**Hand-over note: vacuum plant visit**

The customer coats metal parts and dries damp ones under vacuum. Every chamber needs a backing pump: a belt-driven, oil-sealed, water-cooled two-stage rotary vane pump. Plan on 400 a year.

**Performance**
- At least 60 L/s displacement on 50 Hz.
- Ultimate partial pressure 0.1 Pa or lower.
- Runs day and night below 1,000 Pa, and pumps down from atmosphere for up to two minutes at a time.
- Water vapour from damp loads must not collect in the oil.
- Grains over 3 mm must not reach the working parts.
- After a power cut it must restart without oil having filled the stages. The customer's own valve isolates and vents the inlet.

**Fit**
- Bay: 1,050 x 750 mm, 800 mm high up to the inlet face.
- Floor: four M12 studs on 862 x 502 mm.
- Inlet, facing up: a 20 kg valve with 90 mm bore, a flat face with its own sealing ring, and four M10 screws on a 104 mm square.
- Exhaust, facing up: the line ends in an M85 x 2 union nut.
- Water: 14 mm hoses, 3 bar at most, up to 600 L/h.
- Supply: 380 V three-phase, 16 A breaker.
- Room at 5 to 40 °C.
- The hoist takes 600 kg, dry pump with motor.

**Safety and service**
- No opening over 4 mm into the belt drive, and no access without a tool. People lean on the guard: 500 N must not push it onto a moving part.
- One fitter with hand tools changes the exhaust valves and tensions the belts, with the pump on its studs.

**Cost and maker**
- Factory cost: 5,500 euros at most.
- We are an iron foundry with a machine shop. The moulders can set twelve chills in one mould at most, and there is no budget for press tools.

# The design

## What the chambers and the bay ask

A standard 5.5 kW four-pole motor gives 36 N·m at 1,450 r/min and draws 11.6 A, inside the 16 A breaker. Pulleys of 118 and 408 mm datum diameter turn the pump at 1,450 x 118/408 = 419 r/min with 125 N·m. The motor's 80 N·m starting torque becomes 277 N·m at the pump shaft, which sizes the drive.

The other loads are 1 bar across the vanes and flaps, 3 bar in the water jacket, a rotor up to 50 K hotter than its body, and 500 N on the guard.

## Main choices

| Question | Chosen | Alternative | Why it loses |
|---|---|---|---|
| Motor position | beside the pump | on top | body top 575 + motor 274 = 849 mm, over the 800 mm bay, and it covers the inlet |
| Oil supply | gear pump on the shaft | drawn in by vacuum | little suction while pumping down, and it keeps drawing after a stop |
| First rotor | two halves bolted to end flanges | one piece, slotted | 16 mm slots along all 305 mm, too narrow and deep to grind easily |
| Body | one cored casting | cylinder in a separate oil tank | a second large casting and another machined joint, against the cost limit |

## Swept volume at a modest tip speed

The first bore is 280 mm in diameter and 305 mm long. Its rotor measures 229.8 mm and sits 25 mm above the bore's axis. The largest cell between two vanes is about 166 cm² in section, and two pass each turn: 2 x 166 x 30.5 = 10.1 L, or 71 L/s. The vane tips reach 165 mm from the shaft and run at 7 m/s.

The second stage, 85 mm long, takes gas that the first has already compressed. A channel in the partition's rim joins them.

The vanes are phenolic laminate. Iron is about five times as dense and would press on the bore that much harder from rotation alone.

## Gaps that survive a hot rotor

At 50 K over the body, the first rotor grows 305 x 11e-6 x 50 = 0.17 mm in length and 0.06 mm in radius. So:

- The tangent gap is 0.09 mm cold, which leaves about 0.03 mm hot.
- Each rotor is located at its outer end, where a ground shim sets 0.06 or 0.05 mm.
- The partition end has 0.30 mm for the first rotor and 0.12 mm for the second. A roller bearing there lets the shaft slide.

Two 8 mm dowels at 38 mm radius can carry the starting torque without the screws: 277/(2 x 0.038) = 3.6 kN each, 73 MPa in shear, where mild steel yields at about 135.

## Oil at any inlet pressure, none after a stop

The gears have module 2, 14 teeth and 3.96 mm width. They move about 2π x 2² x 14 x 3.96 x 419 = 0.58 L/min, whatever the inlet pressure. Two 0.6 mm jets feed the stages and a relief valve spills the rest.

The feed valve needs about 1.5 bar to open. Vacuum can pull with only 1 bar, so a stopped pump draws no oil through it.

## Vapour, grains and spray

A ballast valve admits air to the second stage, so vapour leaves before it condenses. A stainless basket with 2 mm slots hangs under the inlet and lifts out. Its slots total 177 x 56 = 9,900 mm², 1.56 times the inlet bore.

Rubber flaps under oil shut both exhausts. Gas then passes round a baffle and through a knitted mesh, and the oil runs back to the pocket.

## Belts, shaft and guard

Belt speed is 9 m/s, so 5.5 kW needs 610 N, or 153 N on each of four belts. They are cogged, because wrapped belts of this section want a 125 mm pulley.

The belt pull is estimated at 1,400 N. It acts 73 mm outside the 34.4 mm undercut of the drive shaft and bends it to 25 MPa. The pump pulley sits on a 1:10 taper. Its friction should hold 340 N·m, to be tested.

The motor slides on pads, guided by bars in T-slots. An M10 jack screw at 5 N·m pushes with 5/(0.2 x 0.010) = 2.5 kN.

The guard's face stands 3 mm from the pulleys. Taken as a simply held disc of 217 mm radius, 3 mm sheet needs 650 N at its middle to touch. But the face runs on towards the motor: as a long strip 434 mm wide, held along both sides, it would touch at 490 N. The back plate bends too, between its bolts and the stay, so the whole guard must be worked out before release, and the face made thicker if it falls short. At 2 mm, bending alone resists 190 N, or 490 N fully clamped, which leaves no margin.

## Pieces and processes at 400 a year

| Pieces | Material | Process | What it asks of the shape |
|---|---|---|---|
| Base, body, plates, partition, covers, inlet, large pulley | cast iron | sand cast, machined | draft, fillets, stock on machined faces |
| Rotors, caps, motor pulley | cast iron | continuously cast stock, milled or turned | solid rotors, with no pores or hollows to hold gas |
| Drive, rear and tail shafts | alloy steel 42CrMo4 | turned, ground between centres | undercuts at ground shoulders |
| Vanes | phenolic laminate | milled dry | plain T outline |
| Valve seats | steel C45 | cut, drilled, ground | flat both sides |
| Flaps, flat gaskets | rubber NBR | die cut | constant thickness |
| Guard, baffle, flap stops | steel DC01 and S235 | laser cut, rolled or bent, welded | no press tools |
| Basket | stainless steel 304 | punched, rolled, welded | one plain strip at the seam |
| Nipples, ballast valve, jet | brass C360 | turned from bar | hexagons from the bar |
| Oil pump gears | steel C45 and cast iron | hobbed, ground to width | flat, parallel sides |
| Springs | spring steel and stainless steel 304 | coiled | round wire |

The body uses all twelve chills: one at each of its two eye-bolt bosses, and ten shared by its exhaust deck, front recess and rear feet.

Bought: motor with lengthened shaft, belts, bearings, seals, O-rings, keys, circlips, mesh, sight glass, oil strainer, valve balls, pins, plugs, cable gland and fasteners.

## Order of assembly

1. Proof-load both eye-bolt threads of the body. Close and leak-test the jacket. Shrink in the partition.
2. Bolt the rotor halves to their shafts, then finish rim and ends together.
3. Set both end plates for the tangent gap in a trial assembly, and ream their dowel holes with the body.
4. Build first rotor, front plate, shim and bearing on the bench, and lower them into the upended body.
5. Add second rotor, rear plate and oil pump, then valves, covers, inlet and exhaust.
6. Bolt the pump to the base and stand the motor on its studs. Fit guard back, pulleys and belts, tension them, tighten the motor's nuts and close the guard. Pin the lifting bars into the base.

## Check against the brief

| Target | Verdict |
|---|---|
| 60 L/s | met: 71 by geometry, rated 70 |
| 0.1 Pa partial | to be tested; the aim is 0.06 |
| Continuous duty, two-minute pump-down, 5 to 40 °C | to be tested; bearing life under belt pull and gas load still to be worked out |
| Vapour kept out of the oil | to be tested |
| Grains over 3 mm | met: 2 mm slots |
| Restart after a power cut | to be tested |
| Bay | met: 918 x 652 x 692 mm, or 937 mm long with the motor slid fully out, and 1,000 mm over the lifting bars |
| Studs | met: 16 mm holes on 862 x 502 |
| Inlet valve, exhaust, hoses | met: 90 bore and 104 square, M85 x 2, 14 mm tails |
| Water, 3 bar | to be tested for leaks; the jacket plate's ten M6 screws carry 0.3 x 84 x 210 = 5.3 kN, 530 N each |
| Water, 600 L/h | to be tested; 480 L/h should warm by 5 K at an estimated 3 kW |
| 16 A | met when running: 11.6 A rated; starting draws typically seven times that, 81 A, so the customer must confirm that the breaker's curve lets it pass |
| 600 kg | to be weighed: 537 kg by volumes and densities, with the solid rotors; 6 kg of lifting bars then leave 57 kg for spreader and chains |
| Guard openings, tool | met: 3 mm round the shafts; screwed shut |
| 500 N on the guard | to be tested; 490 to 650 N calculated for the face alone |
| One fitter, hand tools | met: valves behind one screwed cover, belts by jack screw |
| 5,500 euros | not costed, which must be done before release; served by the stock-frame motor, single body casting and cut-sheet guard |

The model leaves out the lifting bars and the spreader. Trade-offs I accept, and points still open:

- The inlet's boss and the exhaust collar's corners get no chill or riser. A porous eye-bolt thread could drop the pump, so those two bosses have a chill each, which leaves only ten for exhaust deck, front recess and rear feet. Before release the first body must be sectioned at the eye-bolt threads, at all three of these places, and at the inlet's boss and the collar's corners, which need a riser if they prove porous. Both eyes of every body must pass a proof load in the direction of the lift.
- The sling holes keep square inner mouths, and an edge can cut webbing. So the holes run on through the ribs of the base, and each pump ships with two 22 mm bars of steel C45 in them, 1,000 mm long and with a pin through each end. The bars stay in, so that nobody can thread webbing there.
- The pump is slung by the ends of these bars. A bought spreader, marked for 1,000 kg, goes along with the first pump. Its chains end in rings and hang 950 mm apart, clear of the valve cover, and its eye can be moved, since the pump's end is the heavier. The centre of mass lies an estimated 100 mm from the middle, so the pump's end carries 575/950 of the 543 kg, or 3.2 kN. If a single bar end takes all of that, at most 40 mm from the middle of the rim, the bar bends to 123 MPa, against a yield of about 305 for normalised C45.
- The end plates stay matched to their body.
- The pump stays under vacuum after a stop until the customer's valve vents it.
- The sight glass is the only oil warning. The customer must still say who reads it day and night; if nobody does, the pump needs a level switch.

design.py (build123d, millimetres) builds the pieces and their assembly, and ends with product, the parts list, where each made piece names the folder of its shop programs. Its other words: bodies: what moves as one, the first standing still; joins: how the copies of a body hold; joints: a tree, each at 0 in the pose drawn; after: joints that move first; holds_by: the pair that keeps a setting, or hand, or load; flexible: thin and springy; stops: copies that meet at the end of a range; couples: gears, screws, belts and cables; followers: pushed along until they touch; springs: their two ends; cables: drawn only; order: each copy with the way it comes from, and how far; show: about six seconds of the product at work; comes_out: pulls right out; along: threaded on before the wire is fixed; in_place: wound, tied or threaded where it sits; limbs: a latch, tab or flap that bends as part of its piece; yearly: how many are made in a year; spec: the ratings, loads, sizes and flows of such a product; drives: what moves each axis; tools: tool points with their payload; harnesses: wires and cables with their ends, holds and runs, cut to length; fills: oil, gas, sand, potting or vacuum in a vessel, not drawn; tolerances: datums, sizes and fits that matter, by piece. Part 1 of 5:

FILE: design.py
"""Belt-driven two-stage rotary vane vacuum pump: 70 L/s, 5.5 kW, oil sealed and water cooled.

The front is the belt end (+y). Sizes of the pump are taken from the axis of its bore.
"""

from functools import cache
from math import acos, asin, atan2, cos, degrees, hypot, pi, radians, sin, tan

from build123d import *


# ---- Layout
PUMP_X, MOTOR_X = 183, -251
HEIGHT, BORE_Z = 692, 275  # heights
ECCENTRIC = 25  # the shaft lies this far above the axis of the bore
SHAFT_Z = BORE_Z + ECCENTRIC
MOTOR_Z = SHAFT_Z - 83

# ---- Edges
DRAFT, POCKET_DRAFT, CAST_R, CORE_R = 1.05, 2, 3, 2  # on faces that stay as cast
BREAK, CHAMFER, CENTRE_D, TAPPED_CENTRE_D = 0.5, 1, 6, 14
LEAD_L = 1  # seats and journals begin with a lead-in of 30 degrees
LEAD = LEAD_L * tan(radians(30))
UNDERCUT, UNDERCUT_L, UNDERCUT_R = 0.3, 2.5, 0.8  # DIN 509 E, at each ground shoulder

# ---- Base
BASE_L, BASE_W, BASE_CORNER = 908, 548, 23
DECK_Z, BOSS_Z, DECK, RIM, BASE_RIB = 62, 70, 10, 14, 11
ANCHOR_D, BOSS_D, BOSS_BLEND = 16, 45, 6
ANCHORS = [(i * (BASE_L / 2 - BASE_CORNER), j * (BASE_W / 2 - BASE_CORNER)) for i in (-1, 1) for j in (-1, 1)]
RIBS_X, RIBS_Y, RELIEF = (MOTOR_X, -50, PUMP_X), (-90, 80), 12  # ribs, and the gap under the rim
BASE_FOOT, POCKET_CORNER, PAD_CORNER = 90, 10, 8  # the rim stands on its corners
SLING_D, SLING_Y, SLING_Z, SLING_L = 25, 170, 32, 430  # drilled from both ends and on through the ribs, for two lifting bars
SLING_MOUTH, ANCHOR_MOUTH = SLING_D + 3, ANCHOR_D + 2 * BREAK  # countersunk, which breaks their edges
CABLE_HOLE, CABLE_SLOT, GROMMET_BORE, GROMMET_W, GROMMET_LIP = 24, 70, 20, 30, 3  # oblong, since the cable slides with the motor
BOND_AT, BOND_PAD, BOND_H, BOND_TAP = (MOTOR_X - 105, -60), (26, 26), 5, 12  # the base is earthed on a bare pad under the motor
MOTOR_PAD, GUARD_PAD = (276, 46), (690, 10)

# ---- Pump body
REAR_Y, FRONT_Y = -244, 257
BODY_L, BODY_MID = FRONT_Y - REAR_Y, (FRONT_Y + REAR_Y) / 2
BARREL_R, BOX_HALF = 198, 176
BOX_TOP, BELLY = 300, -186
WALL, END_WALL, RIB, LINER_R = 10, 14, 8, 155
FIRST_R, FIRST_L, SECOND_R, SECOND_L, PARTITION_R, PARTITION_L = 140, 305, 142, 85, 141, 50  # the two stages
PARTITION_Y = REAR_Y + SECOND_L
SECOND_BORE_END = PARTITION_Y + 0.2  # the partition passes clear through this bore to its own seat
STEP_Y = PARTITION_Y + PARTITION_L
RECESS_Y, RECESS_R, RECESS_WALL_R = STEP_Y + FIRST_L, 177, 190  # the front plate lies in a recess
FIRST_MID, SECOND_MID = STEP_Y + FIRST_L / 2, REAR_Y + SECOND_L / 2
ROOM_Y = (REAR_Y + END_WALL, FRONT_Y - END_WALL)
FOOT_SOLE, FOOT_T, FOOT_L, FOOT_IN, FOOT_STEM, FOOT_OUT = -200, 20, 80, 110, 138, 196  # feet
FOOT_ROOT, FOOT_GUSSET, FOOT_BOLT_X, FOOT_PITCH, FOOT_PAD_W = -120, 8, 174, 360, 82
FOOT_Y = (BODY_MID - FOOT_PITCH / 2, BODY_MID + FOOT_PITCH / 2)
FOOT_BOLTS = [(i * FOOT_BOLT_X, y) for i in (-1, 1) for y in FOOT_Y]
FEET = [(i * (FOOT_IN + FOOT_OUT) / 2, y) for i in (-1, 1) for y in FOOT_Y]
CYLINDER_END, SCREW_BOSS_D, SCREW_BOSS_L = RECESS_Y - END_WALL, 24, 36  # back of the recess; bosses of the plates' screws
DIVIDER_X, OIL_DECK, CEILING = -110, 170, BOX_TOP - WALL  # wall between water and exhaust, and the deck that sheds oil
JACKET_FLOOR, JACKET_BILGE, WATER_TURN = BELLY + 18, 60, -45  # the water turns back above the end of the rib
TRANSFER_Y, TRANSFER_FLOOR = (PARTITION_Y + WALL, STEP_Y - WALL), 88  # channel between the stages, on whose floor oil gives up its air
GALLERY_X, GALLERY_EAVE, GALLERY_ROOF = -140, 128, 158  # a suction gallery runs along each stage
SUCTION_L, SUCTION_PITCH = 75, 92  # bridges between the windows carry the vanes
FIRST_WINDOWS = [(y, y + SUCTION_L) for y in range(STEP_Y + WALL, RECESS_Y - SCREW_BOSS_L, SUCTION_PITCH)]
SECOND_WINDOWS = [(REAR_Y + SCREW_BOSS_L, PARTITION_Y - WALL), TRANSFER_Y]
INLET_OPENS, FIRST_SHUTS, SECOND_SHUTS = 108, 160, 135  # the first stage shuts its cell when full, the second before the ballast enters
CHAMBER_X, CHAMBER_Y, CHAMBER_CORNER, INLET_BOSS = 60, 45, 12, (138, 28)  # the strainer's chamber under the inlet
PORT_Z, PORT_H, PORT_L, PORT_SPACING, FIRST_PORTS, TROUGH_X = 125, 22, 56, 70, 4, 92  # exhaust ports
FIRST_PORTS_Y = [STEP_Y + WALL + PORT_SPACING * k for k in range(FIRST_PORTS)]
PLATE_TAP, VALVE_TAP, COVER_TAP, WATER_TAP, JACKET_TAP, INLET_TAP = 19, 11, 17.5, 14, 10.5, 22  # depths of its threads
DRAIN_TAP, DRAIN_DEPTH, WATER_PAD, WATER_CORNER, JACKET_CORNER = 16, 60, 24, 8, 12
EYE_AT, EYE_THREAD, EYE_TAP = (15, 278), 16, 30  # an eye bolt DIN 580 M16, shank 27, seats on each end, above the guard
EYE_BOSS_D, EYE_BOSS_L = 34, (48, 64)  # the front boss runs into that of the inlet
PARTITION_PIN_ANGLE, PARTITION_PIN_Y, PARTITION_PIN_IN = 22.5, 10, 6  # this pin keeps the partition's bearing on the axis of the shaft
PIN_SLOT_PLAY, PIN_SLOT_SPARE, PARTITION_PILOT = 0.02, 1, 12  # a slot in the rim takes the pin while only the slack pilot is in the seat

# ---- Sloping side: "out" is measured square to it and "up" along it
LEAN = 13
JOINT_OUT, FRAME_OUT, BED_OUT, SEAT_OUT = 259, 233, 151, 148  # the bed of the valves is milled down to their seats
COVER_LOW, COVER_HIGH, COVER_T, COVER_BEVEL = -17, 187, 14, 41
COVER_EDGE = COVER_HIGH - COVER_T * tan(radians(COVER_BEVEL))
WINDOW_UP, WINDOW_CORNER, FRAME_UP, SEAT_UP, VALVE_UP = (8, 150), 10, (-10, 182), (54, 133), 94
SUMP_X, SUMP_SLOPE, SUMP_SIDE = 200, 45, 110  # the floor of the oil pocket, and its sloping underside
COVER_SCREW_PITCH, COVER_SCREW_COUNT, COVER_SCREW_ROWS = 94, 6, (-5, 162)  # flush screws in a plain side, which must open for the valves
COVER_SCREWS = [(COVER_SCREW_PITCH * (k - (COVER_SCREW_COUNT - 1) / 2), up) for up in COVER_SCREW_ROWS for k in range(COVER_SCREW_COUNT)]
GASKET, GASKET_GAP = 1, 0.8  # the flat gaskets, free and squeezed
SIGHT_UP, BEZEL_D, BEZEL_BORE, BEZEL_T = 76, 102, 70, 20
GLASS_D, GLASS_T, GLASS_GASKET, GLASS_GAP = 80, 6, 2, 1.6
BEZEL_SCREW_R, BEZEL_TAP, BEZEL_WASHER = 45.5, 13, (5.2, 9, 1)  # copper washers keep the oil from creeping along the screws
LEVEL_PLATE, LEVEL_T, LEVEL_CORNER, LEVEL_SCREW_PITCH, LEVEL_TAP = (104, 50), 0.8, 5, 88, 8  # behind the glass
LEVEL_MARKS, MARK_L, MARK_W, MARK_DEPTH = (14, 22), 40, 0.2, 0.3  # at the lower mark the oil stands 10 over the ports of the valves

# ---- Exhaust valves: middle, length, holes, screws in a row and their pitch
FIRST_VALVE = dict(y=9, length=338, holes=14, screws=5, pitch=76)
SECOND_VALVE = dict(y=-196, length=64, holes=2, screws=2, pitch=40)
VALVE_LAND, VALVE_HOLE, VALVE_HOLE_PITCH, VALVE_CORNER = 11, 18, 22, 3
SEAT_T, SEAT_LOW, SEAT_HIGH, SEAT_ROW, FLAP_ROW = 9.6, -38, 35, -28, 26
FLAP_T, FLAP_LOW, FLAP_ROOT, FLAP_LIFT, STOP_T, STOP_L = 3, -13, 14, 20, 2, 30  # clamped and warm, the free edge spreads by 2 and still clears the feed block
FLAP_SPACER_D, FLAP_SPACER_T = 12, 2.5  # the screws tighten on these, and so squeeze the flap's root by 17%

# ---- Inlet and outlet
INLET_Y, INLET_SQUARE, INLET_CORNER, INLET_BORE, INLET_HOLES = 132, 148, 12, 90, 104
INLET_PAD, INLET_FLANGE, INLET_NECK, INLET_BLEND, INLET_RING = 5, 16, 106, 4, (110, 4)
INLET_H = HEIGHT - BORE_Z - BOX_TOP - INLET_PAD
STRAINER_BORE, STRAINER_SEAT_D, STRAINER_SEAT = 96, 103, 1.6  # the basket hangs by its flange in this seat, under the inlet
STRAINER_FLANGE_D, STRAINER_FLANGE_T = 102, 1.5
STRAINER_D, STRAINER_H, STRAINER_T, STRAINER_SEAM = 93.6, 130, 0.8, 0.2
STRAINER_SLOT, STRAINER_ROWS, STRAINER_COLUMNS = (2, 28), (20, 51, 82), 60  # open for 1.5 times the bore
EXHAUST_Y, HOOD_SQUARE, STACK_D = -103, 228, 114
OUTLET_D, OUTLET_PITCH, OUTLET_BORE, OUTLET_L = 85, 2, 78, 25  # M85 x 2 for the exhaust line
COLLAR_SQUARE, COLLAR_H, EXHAUST_OPENING, HOOD_T, SKIRT_H = 208, 27, 168, 10, 25
HOOD_Z = BOX_TOP + COLLAR_H
HOOD_H = HEIGHT - BORE_Z - HOOD_Z
SKIRT_SQUARE, SKIRT_CORNER, COLLAR_CORNER, TIE_TAP = COLLAR_SQUARE + 0.4, 10, 12, 12
SKIRT_SCREW_PITCH, SKIRT_SCREW_Z, SKIRT_TAP = 120, -14, 12  # the cones of these screws draw the cover down onto the collar
HOOD_GASKET_SQUARE, HOOD_GASKET_W, HOOD_GASKET_T = 206, 5.5, 2
HOOD_GROOVE_W, HOOD_GROOVE_DEPTH = 8, 1.7  # squeezes that gasket by 15%
MESH_D, MESH_BORE, MESH_H, MESH_SLITS, MESH_SLIT = 150, 108, 88, 36, (4, 78)  # oil catcher
BAFFLE_D, BAFFLE_T, TIE_R, DRIP_D = 158, 2, 48.5, 4
SPACER_D, SPACER_WALL = 10, 1.5

# ---- Water, drains and ballast
WATER_Y, WATER_L, WATER_T, NIPPLE_PITCH = 68, 204, 12, 90
WATER_Z, WATER_H, WATER_WINDOW = 215, 110, (66, 62)
WATER_SCREW_PITCH, WATER_SCREW_ROW = 60, 43  # flush and painted over
WATER_SCREWS = [(k * WATER_SCREW_PITCH / 2, j * WATER_SCREW_ROW) for j in (-1, 1) for k in (-3, -1, 1, 3)]
NIPPLE_D, NIPPLE_L, NIPPLE_AF, NIPPLE_HEX, NIPPLE_BORE = 14, 32, 22, 9, 10
NIPPLE_REACH, RING_SEAT_D, RING_SEAT = 14, 21, 1.2  # a spot face holds the sealing ring under each nipple
JACKET_Y, JACKET_PLATE, JACKET_T = -55, (134, 260), 6  # plate over the core hole underneath
JACKET_WINDOW, JACKET_PLATE_CORNER, JACKET_SCREW_X, JACKET_SCREW_Y = (84, 210), 10, 56, 120
JACKET_SCREWS = [(i * JACKET_SCREW_X, k * JACKET_SCREW_Y / 3) for i in (-1, 1) for k in (-3, -1, 1, 3)] + [(0, -JACKET_SCREW_Y), (0, JACKET_SCREW_Y)]
PORT_THREAD, PORT_PITCH, PORT_REACH, PORT_BOSS, PORT_BOSS_L = 16, 1.5, 12, 34, 70  # M16 x 1.5 at every small port
SEAL_RING_BORE, SEAL_RING_D, SEAL_RING = 16.2, 20, 1.5  # DIN 7603
OIL_DRAIN, BALLAST_PORT = (247, BODY_MID, 7), (208, -180, -50)
WATER_DRAIN = (150, WATER_Y, -160)  # drilled into the foot of the rib, so that both halves of the jacket empty
BLEED, BLEED_SUNK, BLEED_DEPTH = (BARREL_R, WATER_Y, -26), 2, 14  # lets the air out of the jacket's blind side on filling
FILLER, FILLER_D, FILLER_L = (135, REAR_Y, 258), 24, 12
BALLAST_SEAT, BALLAST_AIR, BALLAST_PIN, BALLAST_LIFT = 8, 10.5, 18.5, 3
BALLAST_TAP, BALLAST_DUCT, STOP_PIN_AT = 13.2, 85, 3
BALLAST_AF, BALLAST_HEX, BALLAST_D, BALLAST_L, AIR_HOLE, STOP_PIN = 22, 14, 20, 34, 4, (3, 8)
BALL_ROOM, BALL_ROOM_END, BALL_SEAT_D = 10, 1.5, 5  # a seat of 90 degrees
KNOB_THREAD, KNOB_PITCH, KNOB_REACH, KNOB_NECK = 10, 1, 13, (5, 23)  # M10 x 1; the neck's diameter and end
KNOB_D, KNOB_Z, PAD_D, PAD_T, PAD_SQUEEZE = 30, (43, 53), 8, 2, 0.3
KNOB_SPRING_D, KNOB_WIRE, KNOB_SPRING_L, KNOB_SPRING_FREE = 14, 1.2, KNOB_Z[0] - BALLAST_L, 16  # its friction keeps the knob where it is set

# ---- Ball valves: that of the ballast opens at 0.14 bar, and the two of the oil feed at 1.5 bar
BALL_D, BALL_Z, BALL_LIFT, CHECK_SPRING_D, CHECK_WIRE, CHECK_SPRING_L, CHECK_SPRING_FREE = 8, 0.84, 2, 6.8, 0.4, 17.4, 20.7
OIL_SPRING_D, OIL_WIRE, OIL_SPRING_FREE = 7.2, 0.6, 25
BALL_STOP_D, BALL_STOP_T, BALL_STEM_D, STEM_BORE, STEM_BORE_L, STEM_HOLE, STEM_HOLE_Z = 9.6, 1.5, 5.5, 4, 11.5, 3.2, 9
BALLAST_DEPTH = BALLAST_TAP + 3 * PORT_PITCH + 0.3 * (PORT_THREAD - PORT_PITCH - BALL_STOP_D)  # here the stop rests in the drill's cone
BALL_AT, BALL_ROOM_L = (BALLAST_DEPTH + SEAL_RING + z for z in (BALL_Z, BALL_ROOM_END))  # from the foot of the stop

# ---- Oil feed
# A gear pump on the tail shaft draws 0.6 L/min from the depth of the sump, and drives it past the feed valve to one jet for each stage,
# whatever the inlet pressure. A relief valve spills the rest. Vacuum alone can't lift the feed valve, so a stopped pump takes in no oil
FEED_L, FEED_LOW, FEED_HIGH, FEED_T, FEED_SCREW_PITCH, FEED_RING = 48, -14, 11, 44.5, 32, (12, 2)
RELIEF_FOOT, RELIEF_PIN, SPILL_AT, SPILL_D = 39.5, (3, 24), 26, 5  # the relief valve's stop stands on a cross pin
PICKUP_RISE, PICKUP_THREAD, PICKUP_PITCH, PICKUP_REACH = 15, 8, 1, 8  # the suction duct lies this far above the pressure duct
PICKUP_AF, PICKUP_HEX, PICKUP_H, PICKUP_BORE, PICKUP_FLOOR = 8, 5, 45, 5.5, 3
GAUZE_D, GAUZE_T, GAUZE_SLIT, GAUZE_SLITS = 14, 1, (3, 30), 6
PIPE_D, PIPE_WALL, PIPE_BEND, PIPE_SLANT, PIPE_RISE, PIPE_IN = 6, 1, 18, 8, 71, 10
PIPE_SOCKET_D, PIPE_SOCKET_L, PIPE_DUCT_L, PIPE_HOLE = 6.05, 8, 15, 6.1
WELL_JET_L, WELL_DUCT_D, WELL_DUCT_L = 2, 4, 26  # the first stage's jet is drilled in its valve seat, and feeds the transfer channel
WELL_ROOM, WELL_DRAIN_D, WELL_DRAIN_L = 7, 5, 27  # from there the oil runs down behind the middle bearing, and through it to the first stage

# ---- Oil pump, under the rear cap
# It lies below the oil and is fed from above, so its gears stay flooded, even through an oil change
GEAR_MODULE, GEAR_TEETH, GEAR_SHIFT, PRESSURE_ANGLE = 2, 14, 0.3, 20
GEAR_CENTRES = GEAR_MODULE * (GEAR_TEETH + 2 * GEAR_SHIFT)  # which leaves 0.12 of backlash
GEAR_D = GEAR_CENTRES + 2 * GEAR_MODULE
GEAR_ROOM, GEAR_SIDE_GAP, GEAR_TIP_GAP = 4, 0.02, 0.08
GEAR_W, GEAR_ROOM_D = GEAR_ROOM - 2 * GEAR_SIDE_GAP, GEAR_D + 2 * GEAR_TIP_GAP
OIL_PUMP_D, OIL_PUMP_T, OIL_PUMP_RING, OIL_PUMP_RECESS, OIL_PUMP_SUNK = 105, 14, (78, 2), 106, 8
GEAR_FLOOR = OIL_PUMP_T - GEAR_ROOM
OILWAY_R, OILWAY_W, OILWAY_DEPTH, MESH_LAND = 22, 6, 5, 5  # both oilways run round the idler, and a land parts them under the mesh
LEAK_W, LEAK_ANGLE = 2, 35  # a groove leads what leaks to the seal back to the suction side
SPINDLE_SEAL, SPINDLE_SEAL_SUNK, SPINDLE_HOLE = (10, 16, 4), 4.2, 11
SPINDLE_AF, SPINDLE_CORNERS, SPINDLE_PLAY, SPINDLE_SHORT = 8, 9, 0.06, 0.2  # the driving gear floats on a hexagon
SPINDLE_COLLAR_D, SPINDLE_COLLAR_T, SPINDLE_SPIGOT, SPINDLE_STUD = 32, 2, 3, 14
IDLER_PIN, IDLER_FIT = (6, 10), 0.015
FEED_VALVE_SUNK = 16  # the feed valve's stop stands this deep in the rear plate, and its seat is in the oil pump

# ---- End plates
REAR_PLATE_D, REAR_PLATE_T = 357, 30
CAP_D, CAP_T, CAP_OFFSET = 113, 11.5, 17
CAP_WALL, CAP_PLAY, CAP_SCREW_R, CAP_TAP = 5, 0.2, 47, 12  # the cap is a cup, and the cover of the oil pump
BEARING_ROOM, JET_CHANNEL, BEARING_ROOM_DEPTH = 44, 14, 4.6  # in the back of the oil pump
CAP_WINDOW, CAP_WINDOW_X, CAP_WINDOW_CORNER = (67, 53), -10.5, 26  # the gasket there clears the bearing and the jet
FRONT_PLATE_D, FRONT_PLATE_T, HUB_D, HUB_L, HUB_SCREW_R, HUB_TAP = 352, 25, 130, 49, 55, 13
FRONT_WEB, FRONT_LAND_R, FRONT_RIBS, FRONT_RIB_R, FRONT_RIB_SLOPE = 22, 154, 6, 118, 13  # cast face within the turned land of the screws
SEAL_CAP_T = FRONT_Y - RECESS_Y - HUB_L
PLATE_SCREW_R, PLATE_SCREW_COUNT, PLATE_RING, PLATE_SINK, SEAL_CAP_SINK = 165, 8, (295, 5), 11, 6.5
DOWEL_D, DOWEL_L, DOWEL_IN, DOWEL_HOLE, DOWEL_PILOT = 8, 30, 12, 15, 7.8
DUCT_X, DUCT_D, DUCT_DEPTH, DUCT_PLUG_X, DUCT_RING, JET_X = 161, 5, 13, 173, (8, 2), 33  # oil ducts
DUCT_PLUG, DUCT_PLUG_PITCH, DUCT_PLUG_L = 8, 1, 8  # a taper plug DIN 906 M8 x 1 shuts each at the rim
DUCT_TAP_X = DUCT_PLUG_X - DUCT_PLUG_L - 2 * DUCT_PLUG_PITCH
OUTER_DUCT_D, INNER_DUCT_D, DUCT_STEP_X, DUCT_MOUTH = DUCT_PLUG - DUCT_PLUG_PITCH, 3.8, 80, 6
FRONT_DUCT_END = 35
VENT_SLOPE, VENT_SHIFT = 25, 10  # a second duct rises from the seal chamber, so that its air leaves as the oil comes in
JET_AF, JET_HEAD, JET_L, JET_TAP, JET_D, JET_BORE = 10, 3, 8, 10, 0.6, 2.5  # a jet meters 0.15 to 0.2 L/min of warm oil

# ---- Rotors, vanes and shafts
# The gaps are cold ones, and rotors and vanes are finished to suit their body. Rotors at 80 C in a body of 55 to 30 C leave a tangent gap of
# 0.06 to 0.03. Each is located at its outer end and grows towards the partition, by 0.18 and 0.06 at most, which leaves 0.12 and 0.06 there.
# At 40e-6/K the vanes gain 0.73 and 0.20 in length, of the 0.93 and 0.31 that they have, and 0.04 in thickness. Their tips run at 7 m/s
TANGENT_GAP, TIP_GAP, SLOT_PLAY, SLIP_FIT = 0.09, 0.02, 0.16, 0.03
FIRST_FIXED_GAP, FIRST_FREE_GAP, SECOND_FIXED_GAP, SECOND_FREE_GAP = 0.06, 0.3, 0.05, 0.12
FIRST_VANE_GAP, SECOND_VANE_GAP = 0.45, 0.15  # at each end
FIRST_ENDS = (FIRST_FREE_GAP - FIRST_L / 2, FIRST_L / 2 - FIRST_FIXED_GAP)
SECOND_ENDS = (SECOND_FIXED_GAP - SECOND_L / 2, SECOND_L / 2 - SECOND_FREE_GAP)
BEARING_FIT, PIN_FIT, TAIL_FIT, PARTITION_FIT = 0.012, 0.02, 0.015, 0.06  # interference on the diameter
SHIM, TAIL_SHIM = (40.1, 50, 2), (25.1, 35, 1.5)  # behind each locating bearing: ground to give the rotor its fixed gap
CLIP_SHIM = (40.1, 50, 1)  # DIN 988, in front of the main bearing: picked or lapped until the circlip just enters, with 0.02 of slack at most
SLOT, TIP_R, VANE_CORNER = 16, 20, 4.5
STROKE = 2 * ECCENTRIC
FIRST_ROTOR_R, SECOND_ROTOR_R = (r - ECCENTRIC - TANGENT_GAP for r in (FIRST_R, SECOND_R))
FLANGE_D, FLANGE_T, FLANGE_SCREW_R, FLANGE_SCREW_ANGLE, FLANGE_SINK, FLANGE_TAP = 100, 22, 38, 38, 11.5, 21
FLANGE_SUNK = 0.5  # from the plates, so that only the rotor's ground faces come near them
FIRST_VANE = dict(length=FIRST_L - 2 * FIRST_VANE_GAP, head=64, stem=258, height=130, springs=(-90, 0, 90))
SECOND_VANE = dict(length=SECOND_L - 2 * SECOND_VANE_GAP, head=83, stem=36, height=96, springs=(-7, 7))
FIRST_SPRING_FREE, SECOND_SPRING_FREE = 105, 200
SPRING_D, SPRING_WIRE, POCKET_D, POCKET_DEPTH = 10, 1.2, 10.5, 30
FIRST_SPRING_L = 2 * (FIRST_R - TIP_GAP - FIRST_VANE["height"] + POCKET_DEPTH)
SECOND_SPRING_L = 2 * (SECOND_R - TIP_GAP - SECOND_VANE["height"] + POCKET_DEPTH)
GUIDE_D, GUIDE_L, GUIDE_IN, GUIDE_HOLE = 5.5, 155, 15, 5.45  # knurled where it is pressed in
SECOND_HUB_R, STEM_WINDOW, NOSE_D, NOSE_L, SPRING_ROOM = 32, 58, 55, 19.5, 13.5
TAIL_COLLAR_D, TAIL_TAP, TAIL_CENTRE_D = 40, 16, 10
NOSE_HOLE, DRIVE_HOLE = NOSE_D + 0.2, 52
ROTOR_KEY_Y, ROTOR_KEY_L = PARTITION_Y - 4, 40
MAIN_BEARING, REAR_BEARING = (40, 52, 80, 30.2), (25, 35.5, 52, 20.6)  # 3208, 3205, with 0.03 of end play: bore, inner ring, outside, width
MIDDLE_BEARING = (40, 52, 90, 23)  # NU 308 C3: the main bearing locates the shaft, and these rollers let the rotor grow
MAIN_SHOULDER, MIDDLE_SHOULDER, REAR_SHOULDER, RING_ROOM, CAP_THROAT = 72, 76, 45, 1, 45  # a shoulder bears on the outer ring only
CIRCLIP, CIRCLIP_GROOVE, CIRCLIP_GAP = (37.5, 47, 1.75), 1.85, 5  # DIN 471: groove, outside, thickness
BORE_CLIP, BORE_CLIP_GROOVE = (82.3, 93.5, 3), 3.15  # DIN 472, in front of the middle bearing: inside, groove, thickness
BORE_CLIP_GAP, BORE_CLIP_TAPER = 24, 2  # it is 7.6 wide at its back, and tapers to its ends
INNER_SEAL, OUTER_SEAL = (50, 68, 8), (35, 55, 8)  # ISO 6194: shaft, outside, width
FRONT_BEARING_AT, MIDDLE_BEARING_AT, REAR_BEARING_AT, INNER_SEAL_AT, OUTER_SEAL_AT = 16, 7, 4.4, 2, 4
OIL_PUMP_AT = REAR_PLATE_T - OIL_PUMP_SUNK
REGISTER_L = REAR_BEARING_AT + REAR_BEARING[3] - OIL_PUMP_AT - GASKET_GAP  # the oil pump centres on the rear bearing's outer ring, and clamps it
MIDDLE_SEAT_L, BORE_CLIP_Y = MIDDLE_BEARING_AT + MIDDLE_BEARING[3], PARTITION_L - MIDDLE_BEARING_AT
SEAL_CHAMBER_AT, SEAL_CAP_SPIGOT = INNER_SEAL_AT + INNER_SEAL[2] + LEAD_L, HUB_L - FRONT_BEARING_AT - MAIN_BEARING[3]
SHAFT_D, PULLEY_HUB_L, END_WASHER_D, END_WASHER_T, END_TAP = 35, 60, 50, 10, 26
PULLEY_TAPER, PULLEY_DRAW = 10, 2  # 1 in 10: the end screw at 70 N m draws the hub on until friction alone carries 340 N m
PULLEY_SEAT_D = SHAFT_D - PULLEY_HUB_L / 2 / PULLEY_TAPER  # in the middle of the hub
SHAFT_ROOM, CIRCLIP_LAND, TAIL_SHORT = 3, 5.2, 3.5  # room round a shaft in a cover; one journal runs on past its bearing, and one ends inside it
KEYS = {32: (8, 7, 4), 35: (10, 8, 5), 38: (10, 8, 5)}  # DIN 6885, by seat: width, height, depth. On the taper the key lies parallel to the axis
KEY_OUT, KEY_L, PULLEY_KEY_L = 3.3, 56, 50

# ---- Motor: IEC 60072 frame 132S, ordered with its shaft's shoulder 130 from the front feet in place of 89, and drilled for jack block and shutter
MOTOR_NOSE, FIN_START, COWL_START, COWL_END = 239, 205, -57, -193
FRAME_R, NOSE_ROUND, COWL_D, COWL_ROUND = 125, 22, 283, 33
FIN_R, FIN_T, FIN_PITCH, FINS, FIN_NOSE, FIN_TAIL = 141, 4, 12, 21, 10, 6
FRAME_END, COWL_T, COWL_LUG_Y, COWL_LUG_ANGLE = -115, 1.5, (-79, -61), 6
GRILLE_R, GRILLE_RINGS, GRILLE_PITCH, GRILLE_SLOT, GRILLE_BARS, GRILLE_BAR = 102, 7, 12, 8, 4, 6
MOTOR_H, MOTOR_FEET_X, MOTOR_FEET_Y, MOTOR_FOOT_T = 132, 108, (10, 150), 18
MOTOR_FOOT_IN, MOTOR_FOOT_STEM, MOTOR_FOOT_OUT, MOTOR_FOOT_ROOT, MOTOR_TOE, MOTOR_FOOT_HOLE = 66, 84, 135, -80, 25, 12
MOTOR_FOOT_SPAN = (MOTOR_FEET_Y[0] - MOTOR_TOE, MOTOR_FEET_Y[1] + MOTOR_TOE)
MOTOR_BOLTS = [(i * MOTOR_FEET_X, y) for i in (-1, 1) for y in MOTOR_FEET_Y]
MOTOR_NECK_D, MOTOR_SHAFT_D = 45, 38
CAGE_D, CAGE_Y, AIR_GAP, WINDING_HEAD = 136, (15, 145), 0.4, 55
FAN_Y, FAN_HUB_D, FAN_L, FAN_DISC_D, FAN_T, FAN_BLADES = -160, 64, 35, 220, 3, 9
FAN_BLADE = [(30, 8), (75, -12), (115, -12), (115, 34), (30, 34)]  # radius and length
TRAVEL = (-35, 44)  # ISO 155: the motor slides outward to take up the belts, and inward to fit them
SLIDE_STOPS, SLIDE_STOP_H = (TRAVEL[1] - MOTOR_FOOT_IN, TRAVEL[0] + MOTOR_FOOT_IN), 4  # the middle of each pad stays as cast, and stops the feet
T_THROAT, T_LIP, T_PLAY = 11, 10, 0.5  # a T-slot along each pad guides a bar that carries two studs
SLIDE_BAR = (250, 20, 10)
JACK_Y, JACK_BAR, JACK_BLOCK_L, JACK_BOLT_PITCH = 102, 18, 44, 28  # a screw in a block under the outer foot jacks the motor outward
JACK_LUG, JACK_LUG_X, JACK_LUG_H = (26, 30), -40, 21  # it bears on this lug of the base
TERMINAL_Y, TERMINAL_BOX, TERMINAL_FLANGE, TERMINAL_LIP = 80, 92, 115, 4
TERMINAL_FLOOR, TERMINAL_JOINT, TERMINAL_END, GLAND_X = 127, 162, 187, 143
TERMINAL_ROOT, TERMINAL_WALL, TERMINAL_CORNER, LID_WALL, LID_ROUND, LID_SCREW_PITCH = 15, 5, 3, 3, 2, 102
LID_SCREWS = [(i * LID_SCREW_PITCH / 2, j * LID_SCREW_PITCH / 2) for i in (-1, 1) for j in (-1, 1)]
BOARD, BOARD_T, STUD_D, STUD_L, STUD_PITCH, STUD_ROWS, LINK_W, LINK_T = (64, 40), 10, 5, 10, 20, (10, 30), 10, 1
EARTH_AT, EARTH_TAP = (33, -12), 10
GLAND_D, GLAND_PITCH, GLAND_REACH, GLAND_L, GLAND_AF, CABLE_D = 20, 1.5, 6, 24, 22, 9.6
GLAND_FLATS, GLAND_CHAMFER = ((0, 4), (9, 19)), 3

# ---- Belt drive: ISO 4183 section B, datum length 1760
SMALL_DATUM, LARGE_DATUM, BELTS, GROOVE_PITCH, GROOVE_EDGE = 118, 408, 4, 19, 11.5
DATUM_W, ABOVE_DATUM, BELOW_DATUM, BELT_H = 14, 3.5, 11, 11
PULLEY_Y, PULLEY_W = 280, (BELTS - 1) * GROOVE_PITCH + 2 * GROOVE_EDGE
GROOVES = [GROOVE_EDGE + k * GROOVE_PITCH for k in range(BELTS)]
SMALL_VEE, LARGE_VEE = 34, 38
PULLEY_HUB_R, PULLEY_RIM_R, SPOKES, SPOKE_Y, SPOKE_T, SPOKE_W = 35, 184, 5, 35, 18, (40, 28)
HUB_WEB, RIM_WEB, SPOKE_CORNER = 12, 7, 12
SHAFT_END = PULLEY_Y + PULLEY_HUB_L - PULLEY_DRAW  # short of the hub's face, so that the end washer draws the hub up its taper
PULLEY_KEY_Y = (PULLEY_Y + SHAFT_END) / 2

# ---- Guard
GUARD_Y, GUARD_DEPTH, GUARD_SMALL_R, GUARD_LARGE_R = BASE_W / 2, 92, 136, 217
GUARD_T, FACE_T, SEAM, BACK_T, BACK_LOW, APRON_CORNER = 2, 3, 0.5, 3, 18, 8
HATCH_HALF, HATCH_LOW, HATCH_HIGH, HATCH_CORNER = 70, -66, 108, 60  # the motor lifts off its studs and leaves with its pulley on
SHUTTER_T, SHUTTER_GAP, SHUTTER_LAP = 2, 1, 6  # a shutter on the motor covers that hatch over the whole travel
SHUTTER_BLOCK, SHUTTER_BLOCK_Z, SHUTTER_SCREW_PITCH, SHUTTER_TAP = (40, 20), -48, 22, 13
SHUTTER_Y = GUARD_Y - SHUTTER_GAP - SHUTTER_T
GUARD_BOLT_PITCH, GUARD_BOLT_Z = 220, 35
GUARD_BOLTS = [(k * GUARD_BOLT_PITCH / 2, GUARD_BOLT_Z) for k in (-3, -1, 1, 3)]
LUG_W, LUG_LEG, LUG_HOLE = 30, 28, 17
SMALL_LUGS, LARGE_LUGS = (-135, -90), (-85, -40)  # angles of the lugs under each end
CLEATS_AT, CLEAT_T, CLEAT_SCREW_PROUD = (60, 200), 4, 0.25  # cleats inside the upper run keep the back plate from drumming
STAY_Z, STAY_D, STAY_HOLE, STAY_TAP = 184, SHAFT_D, 7.5, 11  # a stay from the body keeps a hand from pushing the guard onto the pulley
STAY_L = GUARD_Y - FRONT_Y

# ---- Standard parts
PITCH = {4: 0.7, 5: 0.8, 6: 1, 8: 1.25, 10: 1.5, 12: 1.75, 16: 2}
CLEAR = {4: 4.5, 5: 5.5, 6: 6.6, 8: 9, 10: 11, 12: 13.5, 16: 17.5}
CAP_HEAD = {5: (8.5, 4), 6: (10, 5), 8: (13, 6), 10: (16, 8)}  # ISO 4762: head, key
SUNK_HEAD, SUNK_KEY = 2.24, {4: 2.5, 6: 4, 8: 5}  # ISO 10642: head in diameters, key
HEXAGON = {5: (8, 3.5, 4.7), 6: (10, 4, 5.2), 8: (13, 5.3, 6.8), 10: (16, 6.4, 8.4), 12: (18, 7.5, 10.8), 16: (24, 10, 14.8)}  # flats, head, nut
NUT_COLLAR = {6: (9.4, 8, 1.8), 10: (15, 12.8, 3)}  # ISO 7040: root, top and height of the collar that holds the insert
WASHER = {6: (6.4, 12, 1.6), 10: (10.5, 20, 2)}  # ISO 7089
SPRING_WASHER = {6: (6.1, 11.8, 1.6), 8: (8.1, 14.8, 2), 12: (12.2, 21.1, 2.5), 16: (16.2, 27.4, 3.5)}  # DIN 127, pressed flat
SERRATED_WASHER = {5: (5.3, 10, 0.6), 6: (6.4, 11, 0.7)}  # DIN 6798, pressed flat
RIBBED_WASHER = {5: (5.3, 9, 0.6), 6: (6.4, 10, 0.7), 10: (10.5, 16, 1)}  # safety washers, pressed flat
PLUG_COLLAR_D, PLUG_COLLAR_T, PLUG_AF, PLUG_HEAD = 21, 3, 17, 9  # DIN 910

# ---- Screws: standard, thread, length and finish. Countersunk screws, set screws, studs and the oil pump's spindle take thread locker, and taper plugs a sealant
PAINT, BLACK, ZINC = "#12968f paint", "blackened steel", "zinc steel"
SCREWS = {
    "Foot bolt": ("ISO4017", 16, 45, ZINC),
    "Front plate screw": ("ISO4762", 10, 40, BLACK),
    "Rear plate screw": ("ISO4762", 10, 35, BLACK),
    "Seal cap screw": ("ISO4762", 6, 16, BLACK),
    "Rear cap screw": ("ISO10642", 6, 30, PAINT),
    "Rotor screw": ("ISO4762", 10, 30, BLACK),
    "Seat screw": ("ISO4762", 6, 20, BLACK),
    "Flap screw": ("ISO4762", 6, 25, BLACK),
    "Feed screw": ("ISO4762", 6, 65, BLACK),
    "Valve cover screw": ("ISO10642", 8, 30, PAINT),
    "Bezel screw": ("ISO4762", 5, 25, BLACK),
    "Level screw": ("ISO4762", 5, 8, BLACK),
    "Inlet screw": ("ISO4762", 10, 35, PAINT),
    "Exhaust cover screw": ("ISO10642", 6, 20, PAINT),
    "Baffle screw": ("ISO4762", 6, 100, BLACK),
    "Water cover screw": ("ISO10642", 6, 25, PAINT),
    "Jacket screw": ("ISO4017", 6, 16, ZINC),
    "Earth screw": ("ISO4762", 5, 8, ZINC),
    "Bond screw": ("ISO4762", 6, 10, ZINC),
    "Lid screw": ("ISO10642", 4, 8, ZINC),
    "Motor stud": ("ROD", 10, 55, ZINC),
    "Jack screw": ("ISO4017", 10, 120, ZINC),
    "Jack block bolt": ("ISO4017", 8, 30, ZINC),
    "Shutter screw": ("ISO4017", 6, 45, ZINC),
    "End screw": ("ISO4017", 12, 35, ZINC),
    "Pulley set screw": ("ISO4026", 6, 20, BLACK),
    "Lug stud": ("STUD", 6, 16, ZINC),
    "Guard bolt": ("ISO4017", 8, 16, ZINC),
    "Stay screw": ("ISO4017", 6, 30, ZINC),
    "Cleat screw": ("ISO10642", 4, 8, PAINT),
}

UP, DOWN, FRONT, REAR, RIGHT, LEFT = (0, 0, 1), (0, 0, -1), (0, 1, 0), (0, -1, 0), (1, 0, 0), (-1, 0, 0)
CUT = Mode.SUBTRACT
STANDING, HANGING = (Align.CENTER, Align.CENTER, Align.MIN), (Align.CENTER, Align.CENTER, Align.MAX)


# ---- Places
def polar(r, angle, centre=(0, 0)):
    return centre[0] + r * cos(radians(angle)), centre[1] + r * sin(radians(angle))


def circle_of(r, count, start=45, centre=(0, 0)):
    return [polar(r, start + k * 360 / count, centre) for k in range(count)]


def slope(out, up):
    """x and z of a point that is given square to the sloping side and along it."""
    return polar(up, LEAN + 90, polar(out, LEAN))


def facing(point, way):
    """A place whose z points that way."""
    return Plane(point, x_dir=(0, way[0], 0) if way[0] else RIGHT, z_dir=way).location


def on_end(points, y, way):
    return [facing((x, y, z), way) for x, z in points]


def on_face(place, points, z=0):
    return [place * Pos(x, y, z) for x, y in points]


def valve_row(valve, up):
    return [((k - (valve["screws"] - 1) / 2) * valve["pitch"], up) for k in range(valve["screws"])]


def valve_holes(valve):
    return [((k - (valve["holes"] - 1) / 2) * VALVE_HOLE_PITCH, 0) for k in range(valve["holes"])]


def valve_place(valve, lift=0):
    return SLOPE * Pos(valve["y"], VALVE_UP, SEAT_OUT + lift)


def duct_mouths(ducts, y, way):
    return [duct * facing((DUCT_X, y, ECCENTRIC), way) for duct in ducts]


def duct_entries(ducts, x, way):
    """Places on the axes of a plate's ducts, looking out through its rim."""
    return [duct * facing((x, -way[1] * DUCT_DEPTH, ECCENTRIC), RIGHT) for duct in ducts]


def partition_pin_place(r):
    return Rot(Y=-PARTITION_PIN_ANGLE) * facing((r, PARTITION_PIN_Y, 0), RIGHT)


def wrap(small, large):
    """Where a band round both shafts leaves them: the angles above and below."""
    run, rise = PUMP_X - MOTOR_X, SHAFT_Z - MOTOR_Z
    tilt, spread = degrees(atan2(rise, run)), 90 + degrees(asin((large - small) / hypot(run, rise)))
    return tilt + spread, tilt - spread


HERE, UNDERSIDE = Location(), facing((0, 0, 0), DOWN)
PUMP, SHAFT, MOTOR = Pos(PUMP_X, 0, BORE_Z), Pos(PUMP_X, 0, SHAFT_Z), Pos(MOTOR_X, 0, MOTOR_Z)
SMALL_CENTRE, LARGE_CENTRE = (MOTOR_X, MOTOR_Z), (PUMP_X, SHAFT_Z)
OUTWARD = (cos(radians(LEAN)), 0, sin(radians(LEAN)))
SLOPE = Plane((0, 0, 0), x_dir=FRONT, z_dir=OUTWARD).location
COVER_FACE = SLOPE * Pos(BODY_MID, 0, JOINT_OUT)
WATER_FACE = facing((-BOX_HALF, WATER_Y, WATER_Z), LEFT)
JACKET_FACE = facing((0, JACKET_Y, BELLY), DOWN)
INLET_FACE = Pos(0, INLET_Y, BOX_TOP + INLET_PAD)
HOOD_FACE = Pos(0, EXHAUST_Y, HOOD_Z)
STAY_FACE = facing((0, FRONT_Y, STAY_Z), FRONT)
VENT = Pos(0, 0, ECCENTRIC) * Rot(Y=-VENT_SLOPE) * Pos(-VENT_SHIFT, 0, -ECCENTRIC)
FRONT_DUCTS, REAR_DUCTS = (HERE, VENT), (HERE, Pos(0, 0, PICKUP_RISE))
BODY_ENDS = ((REAR_Y, REAR, REAR_DUCTS[:1], PIPE_HOLE), (RECESS_Y, FRONT, FRONT_DUCTS, DUCT_D))
PICKUP_HOLE, PICKUP_FACE = duct_mouths(REAR_DUCTS, REAR_Y, REAR)[1], duct_mouths(REAR_DUCTS, ROOM_Y[0], FRONT)[1]
SPINDLE_AT, IDLER_AT, INTAKE_ANGLE = (-CAP_OFFSET, 0), (GEAR_CENTRES - CAP_OFFSET, 0), degrees(asin(PICKUP_RISE / OILWAY_R))
INTAKE_AT, DELIVERY_AT = polar(OILWAY_R, INTAKE_ANGLE, IDLER_AT), polar(OILWAY_R, 0, IDLER_AT)
FRONT_BORES = [[(OUTER_DUCT_D, DUCT_STEP_X), (INNER_DUCT_D, FRONT_DUCT_END)]] * 2  # each duct's diameters, and the x at which they end
REAR_BORES = [[(OUTER_DUCT_D, CAP_OFFSET + DELIVERY_AT[0]), (INNER_DUCT_D, JET_X)], [(OUTER_DUCT_D, CAP_OFFSET + INTAKE_AT[0])]]
FEED_AT = (valve_row(FIRST_VALVE, SEAT_ROW)[0][0] + FEED_SCREW_PITCH / 2, SEAT_ROW)  # the feed block shares the rearmost screw of the first seat
FEED_SCREWS, FEED_SCREW_AT = [(i * FEED_SCREW_PITCH / 2, 0) for i in (-1, 1)], (FEED_AT[0] + FEED_SCREW_PITCH / 2, SEAT_ROW)
FEED_FACE = valve_place(FIRST_VALVE, GASKET_GAP + SEAT_T) * Pos(*FEED_AT)
SPILL_FACE, RELIEF_PIN_FACE = (facing((0, FEED_LOW, z), REAR) for z in (SPILL_AT, RELIEF_FOOT + RELIEF_PIN[0] / 2))
PIPE_CORNER = Pos(DUCT_X, FEED_FACE.position.Y, ECCENTRIC) * Rot(Y=-PIPE_SLANT)
PIPE_RUN = PIPE_CORNER.position.Y - ROOM_Y[0] + PIPE_IN
PIPE_SOCKET = FEED_FACE.inverse() * PIPE_CORNER * Pos(0, 0, PIPE_RISE - PIPE_SOCKET_L) * UNDERSIDE
WELL_DRAIN = Pos(0, PARTITION_L - MIDDLE_SEAT_L - WELL_ROOM / 2, TRANSFER_FLOOR)
TERMINAL_FACE = facing((-TERMINAL_FLOOR, TERMINAL_Y, 0), LEFT)
GLAND_FACE = facing((-GLAND_X, TERMINAL_Y, -TERMINAL_BOX / 2), DOWN)
NIPPLES = [(i * NIPPLE_PITCH / 2, 0) for i in (-1, 1)]
INLET_SCREWS = [(i * INLET_HOLES / 2, j * INLET_HOLES / 2) for i in (-1, 1) for j in (-1, 1)]
SKIRT_SCREWS = [Rot(Z=90 * k) * facing((HOOD_SQUARE / 2, i * SKIRT_SCREW_PITCH / 2, SKIRT_SCREW_Z), RIGHT) for k in range(4) for i in (-1, 1)]
COLLAR_TAPS = [HOOD_FACE * place * Pos(0, 0, (COLLAR_SQUARE - HOOD_SQUARE) / 2) for place in SKIRT_SCREWS]
PLATE_SCREWS, PLATE_DOWELS = circle_of(PLATE_SCREW_R, PLATE_SCREW_COUNT, 180 / PLATE_SCREW_COUNT), circle_of(PLATE_SCREW_R, 2)
JACKING_HOLES = circle_of(PLATE_SCREW_R, 2, 135)  # two of its own screws push each plate off its dowels
EYES = [*on_end([EYE_AT], REAR_Y, REAR), *on_end([EYE_AT], FRONT_Y, FRONT)]
HUB_SCREWS, CAP_SCREWS, TIES = circle_of(HUB_SCREW_R, 4), circle_of(CAP_SCREW_R, 4), circle_of(TIE_R, 4)
SEAL_CAP_FACE, REAR_CAP_FACE = facing((0, HUB_L, ECCENTRIC), FRONT), facing((CAP_OFFSET, -OIL_PUMP_AT, ECCENTRIC), REAR)
PARTITION_FACE, REAR_BEARING_FACE = facing((0, PARTITION_L, ECCENTRIC), FRONT), facing((0, -OIL_PUMP_AT, ECCENTRIC), REAR)
JET_FACE, OIL_PUMP_MOUTH = facing((JET_X, -OIL_PUMP_AT, ECCENTRIC), REAR), REAR_CAP_FACE * Pos(0, 0, OIL_PUMP_SUNK)
BEZEL_SCREWS = circle_of(BEZEL_SCREW_R, 4)
LEVEL_SCREWS = [(i * LEVEL_SCREW_PITCH / 2, 0) for i in (-1, 1)]
FLANGE_SCREWS = [polar(FLANGE_SCREW_R, half + i * FLANGE_SCREW_ANGLE) for half in (0, 180) for i in (-1, 1)]
FLANGE_DOWELS = circle_of(FLANGE_SCREW_R, 2, 0)
UNDER_DECK, MOTOR_PAD_Z, PUMP_PAD_Z = DECK_Z - DECK, MOTOR_Z - MOTOR_H, BORE_Z + FOOT_SOLE
BASE_BOND = Pos(*BOND_AT, DECK_Z + BOND_H)

MOTOR_PADS = [(Pos(MOTOR_X, y, MOTOR_PAD_Z), MOTOR_PAD) for y in MOTOR_FEET_Y]
MOTOR_WAYS = [(place * Pos(stop + i * length / 4, 0), (length / 2, width)) for place, (length, width) in MOTOR_PADS for i, stop in zip((-1, 1), SLIDE_STOPS)]
JACK_PAD = (Pos(MOTOR_X + JACK_LUG_X, JACK_Y, DECK_Z + JACK_LUG_H), JACK_LUG)
JACK_BLOCK, JACK_BOLTS = Pos(-MOTOR_FEET_X, JACK_Y, -MOTOR_H), [(0, i * JACK_BOLT_PITCH / 2) for i in (-1, 1)]
JACK_THREAD = facing((-JACK_BAR / 2, 0, -JACK_BAR / 2), LEFT)
SLIDE_STUDS = [(i * MOTOR_FEET_X, 0) for i in (-1, 1)]
SHUTTER_FACE, SHUTTER_SCREWS = facing((0, MOTOR_NOSE, SHUTTER_BLOCK_Z), FRONT), [(i * SHUTTER_SCREW_PITCH / 2, 0) for i in (-1, 1)]
PUMP_PADS = [(Pos(PUMP_X + x, y, PUMP_PAD_Z), (FOOT_PAD_W, FOOT_L)) for x, y in FEET]
PLAIN_PADS = [*PUMP_PADS, (BASE_BOND, BOND_PAD)]
SLINGS = [facing((i * BASE_L / 2, j * SLING_Y, SLING_Z), (i, 0, 0)) for i in (-1, 1) for j in (-1, 1)]
CABLE_WAY = Pos(MOTOR_X - GLAND_X + sum(TRAVEL) / 2, TERMINAL_Y, DECK_Z)
MOTOR_BOND = facing((-MOTOR_FEET_X, MOTOR_FOOT_SPAN[0], MOTOR_FOOT_T / 2 - MOTOR_H), REAR)
STUDS = [(k * STUD_PITCH, up) for up in STUD_ROWS for k in (-1, 0, 1)]
LUGS = [
    Pos(x, BACK_T, z) * Rot(Y=-angle) * facing((r, 0, 0), FRONT)
    for (x, z), r, angles in ((SMALL_CENTRE, GUARD_SMALL_R, SMALL_LUGS), (LARGE_CENTRE, GUARD_LARGE_R, LARGE_LUGS))
    for angle in angles
]
UPPER_RUN = Pos(MOTOR_X, BACK_T, MOTOR_Z) * Rot(Y=-wrap(GUARD_SMALL_R, GUARD_LARGE_R)[0])
CLEATS = [UPPER_RUN * facing((GUARD_SMALL_R - GUARD_T, 0, -along), FRONT) * Rot(Z=180) for along in CLEATS_AT]
CLEAT_SCREWS = [cleat * Pos(LUG_HOLE, 0, -BACK_T - CLEAT_SCREW_PROUD) * UNDERSIDE for cleat in CLEATS]


# ---- Features
def outline(points, plane=Plane.XY, radius=0):
    """A closed outline on a plane. A third number on a point rounds that corner, and radius rounds them all."""
    with BuildSketch(plane) as sketch:
        with BuildLine():
            Polyline(*(point[:2] for point in points), close=True)
        make_face()
        if radius:
            fillet(sketch.vertices(), radius)
        for x, y, r in (point for point in points if len(point) == 3):
            fillet(sketch.vertices().sort_by_distance((x, y, 0))[0], r)
    return sketch.sketch


def turned(section, axis=Axis.Z, mode=Mode.ADD):
    """Revolves a half section, given as radius and length, that is filled in to the axis."""
    closed = [(0, section[0][1]), *section, (0, section[-1][1])]
    revolve(outline(closed, Plane.XZ if axis == Axis.Z else Plane.XY), axis, mode=mode)


def along_y(sketch, y0, y1, mode=Mode.ADD):
    """Extrudes a cross-section, drawn in x and z, from y0 to y1."""
    extrude(Plane.XZ.offset(-y0) * sketch, y1 - y0, dir=FRONT, mode=mode)


def rounds(d, y0, y1, centres=((0, 0),), mode=Mode.ADD):
    with Locations(*on_end(centres, y0, FRONT)):
        Cylinder(d / 2, y1 - y0, align=STANDING, mode=mode)


def pad(place, size, z0, z1, radius=0, at=((0, 0),), mode=Mode.ADD):
    """A rectangular pad or pocket on a face."""
    with BuildSketch(Plane(place).offset(z0)) as sketch:
        with Locations(*at):
            RectangleRounded(*size, radius) if radius else Rectangle(*size)
    extrude(sketch.sketch, z1 - z0, mode=mode)


def oblong(place, pitch, width, z0, z1, mode=Mode.ADD):
    """A pad or pocket with round ends, whose centres lie that far apart along x."""
    with BuildSketch(Plane(place).offset(z0)) as sketch:
        SlotCenterToCenter(pitch, width)
    extrude(sketch.sketch, z1 - z0, mode=mode)


def flared(face, depth):
    """The sand that forms a hole of that outline, widening away from the parting."""
    with BuildPart() as sand:
        extrude(face, depth)
        sides = sand.faces().filter_by(lambda side: abs(side.normal_at().dot(face.normal_at())) < 0.5)
        draft(sides, Plane(face), -POCKET_DRAFT)
    return sand.part


def inside_corners(part, core=False):
    """The edges at which a casting has a sharp hollow corner, or at which its core would leave one."""
    normals = {}
    for face in part.faces():
        for edge in face.edges():
            normals.setdefault(edge, []).append(face.normal_at(edge @ 0.5))
    return [edge for edge, pair in normals.items() if pair[0].cross(pair[-1]).dot(edge % 0.5) * (1 if core else -1) > 0.2]


def sector(r, start, end):
    with BuildSketch() as sketch:
        with BuildLine():
            Polyline(polar(r, end), (0, 0), polar(r, start))
            CenterArc((0, 0), r, start, end - start)
        make_face()
    return sketch.sketch


def sink(places, profile):
    """Cuts a round hole of that half section at each place."""
    with BuildPart() as tool:
        revolve(outline([(0, profile[0][1]), *profile], Plane.XZ), Axis.Z)
    with Locations(*places):
        add(tool.part, mode=CUT)


def drill(places, d, depth, flat=False):
    sink(places, [(d / 2, 0), (d / 2, -depth), (0, -depth - (0 if flat else 0.3 * d))])


def mouth(places, d):
    """A chamfer of 45 degrees on a hole, d across at the face."""
    sink(places, [(d / 2, 0), (0, -d / 2)])


def seat(place, d, depth):
    """A bored seat with a lead-in and a flat shoulder."""
    sink([place], [(d / 2 + LEAD, 0), (d / 2, -LEAD_L), (d / 2, -depth), (0, -depth)])


def ball_seat(place, depth):
    """The room of a ball, which ends in a seat of 90 degrees."""
    sink([place], [(BALL_ROOM / 2, 0), (BALL_ROOM / 2, -depth), (0, -depth - BALL_ROOM / 2)])


def tap(places, d, depth, pitch=None):
    """A blind thread, drilled three pitches deeper."""
    pitch = pitch or PITCH[d]
    core, floor = (d - pitch) / 2, -depth - 3 * pitch
    sink(places, [(d / 2, 0), (d / 2, -depth), (core, -depth), (core, floor), (0, floor - 0.6 * core)])


def countersink(places, size, depth):
    head, r = SUNK_HEAD * size / 2, CLEAR[size] / 2
    sink(places, [(head, 0), (r, r - head), (r, -depth), (0, -depth)])


def counterbore(places, size, sunk, depth):
    head, r = CAP_HEAD[size][0] / 2 + 1, CLEAR[size] / 2
    sink(places, [(head, 0), (head, -sunk), (r, -sunk), (r, -depth), (0, -depth)])


def groove_depth(ring):
    """An O-ring is squeezed by about 22%."""
    return round(0.78 * ring[1], 1)


def groove_radii(ring):
    return ring[0] / 2, ring[0] / 2 + 1.3 * ring[1]
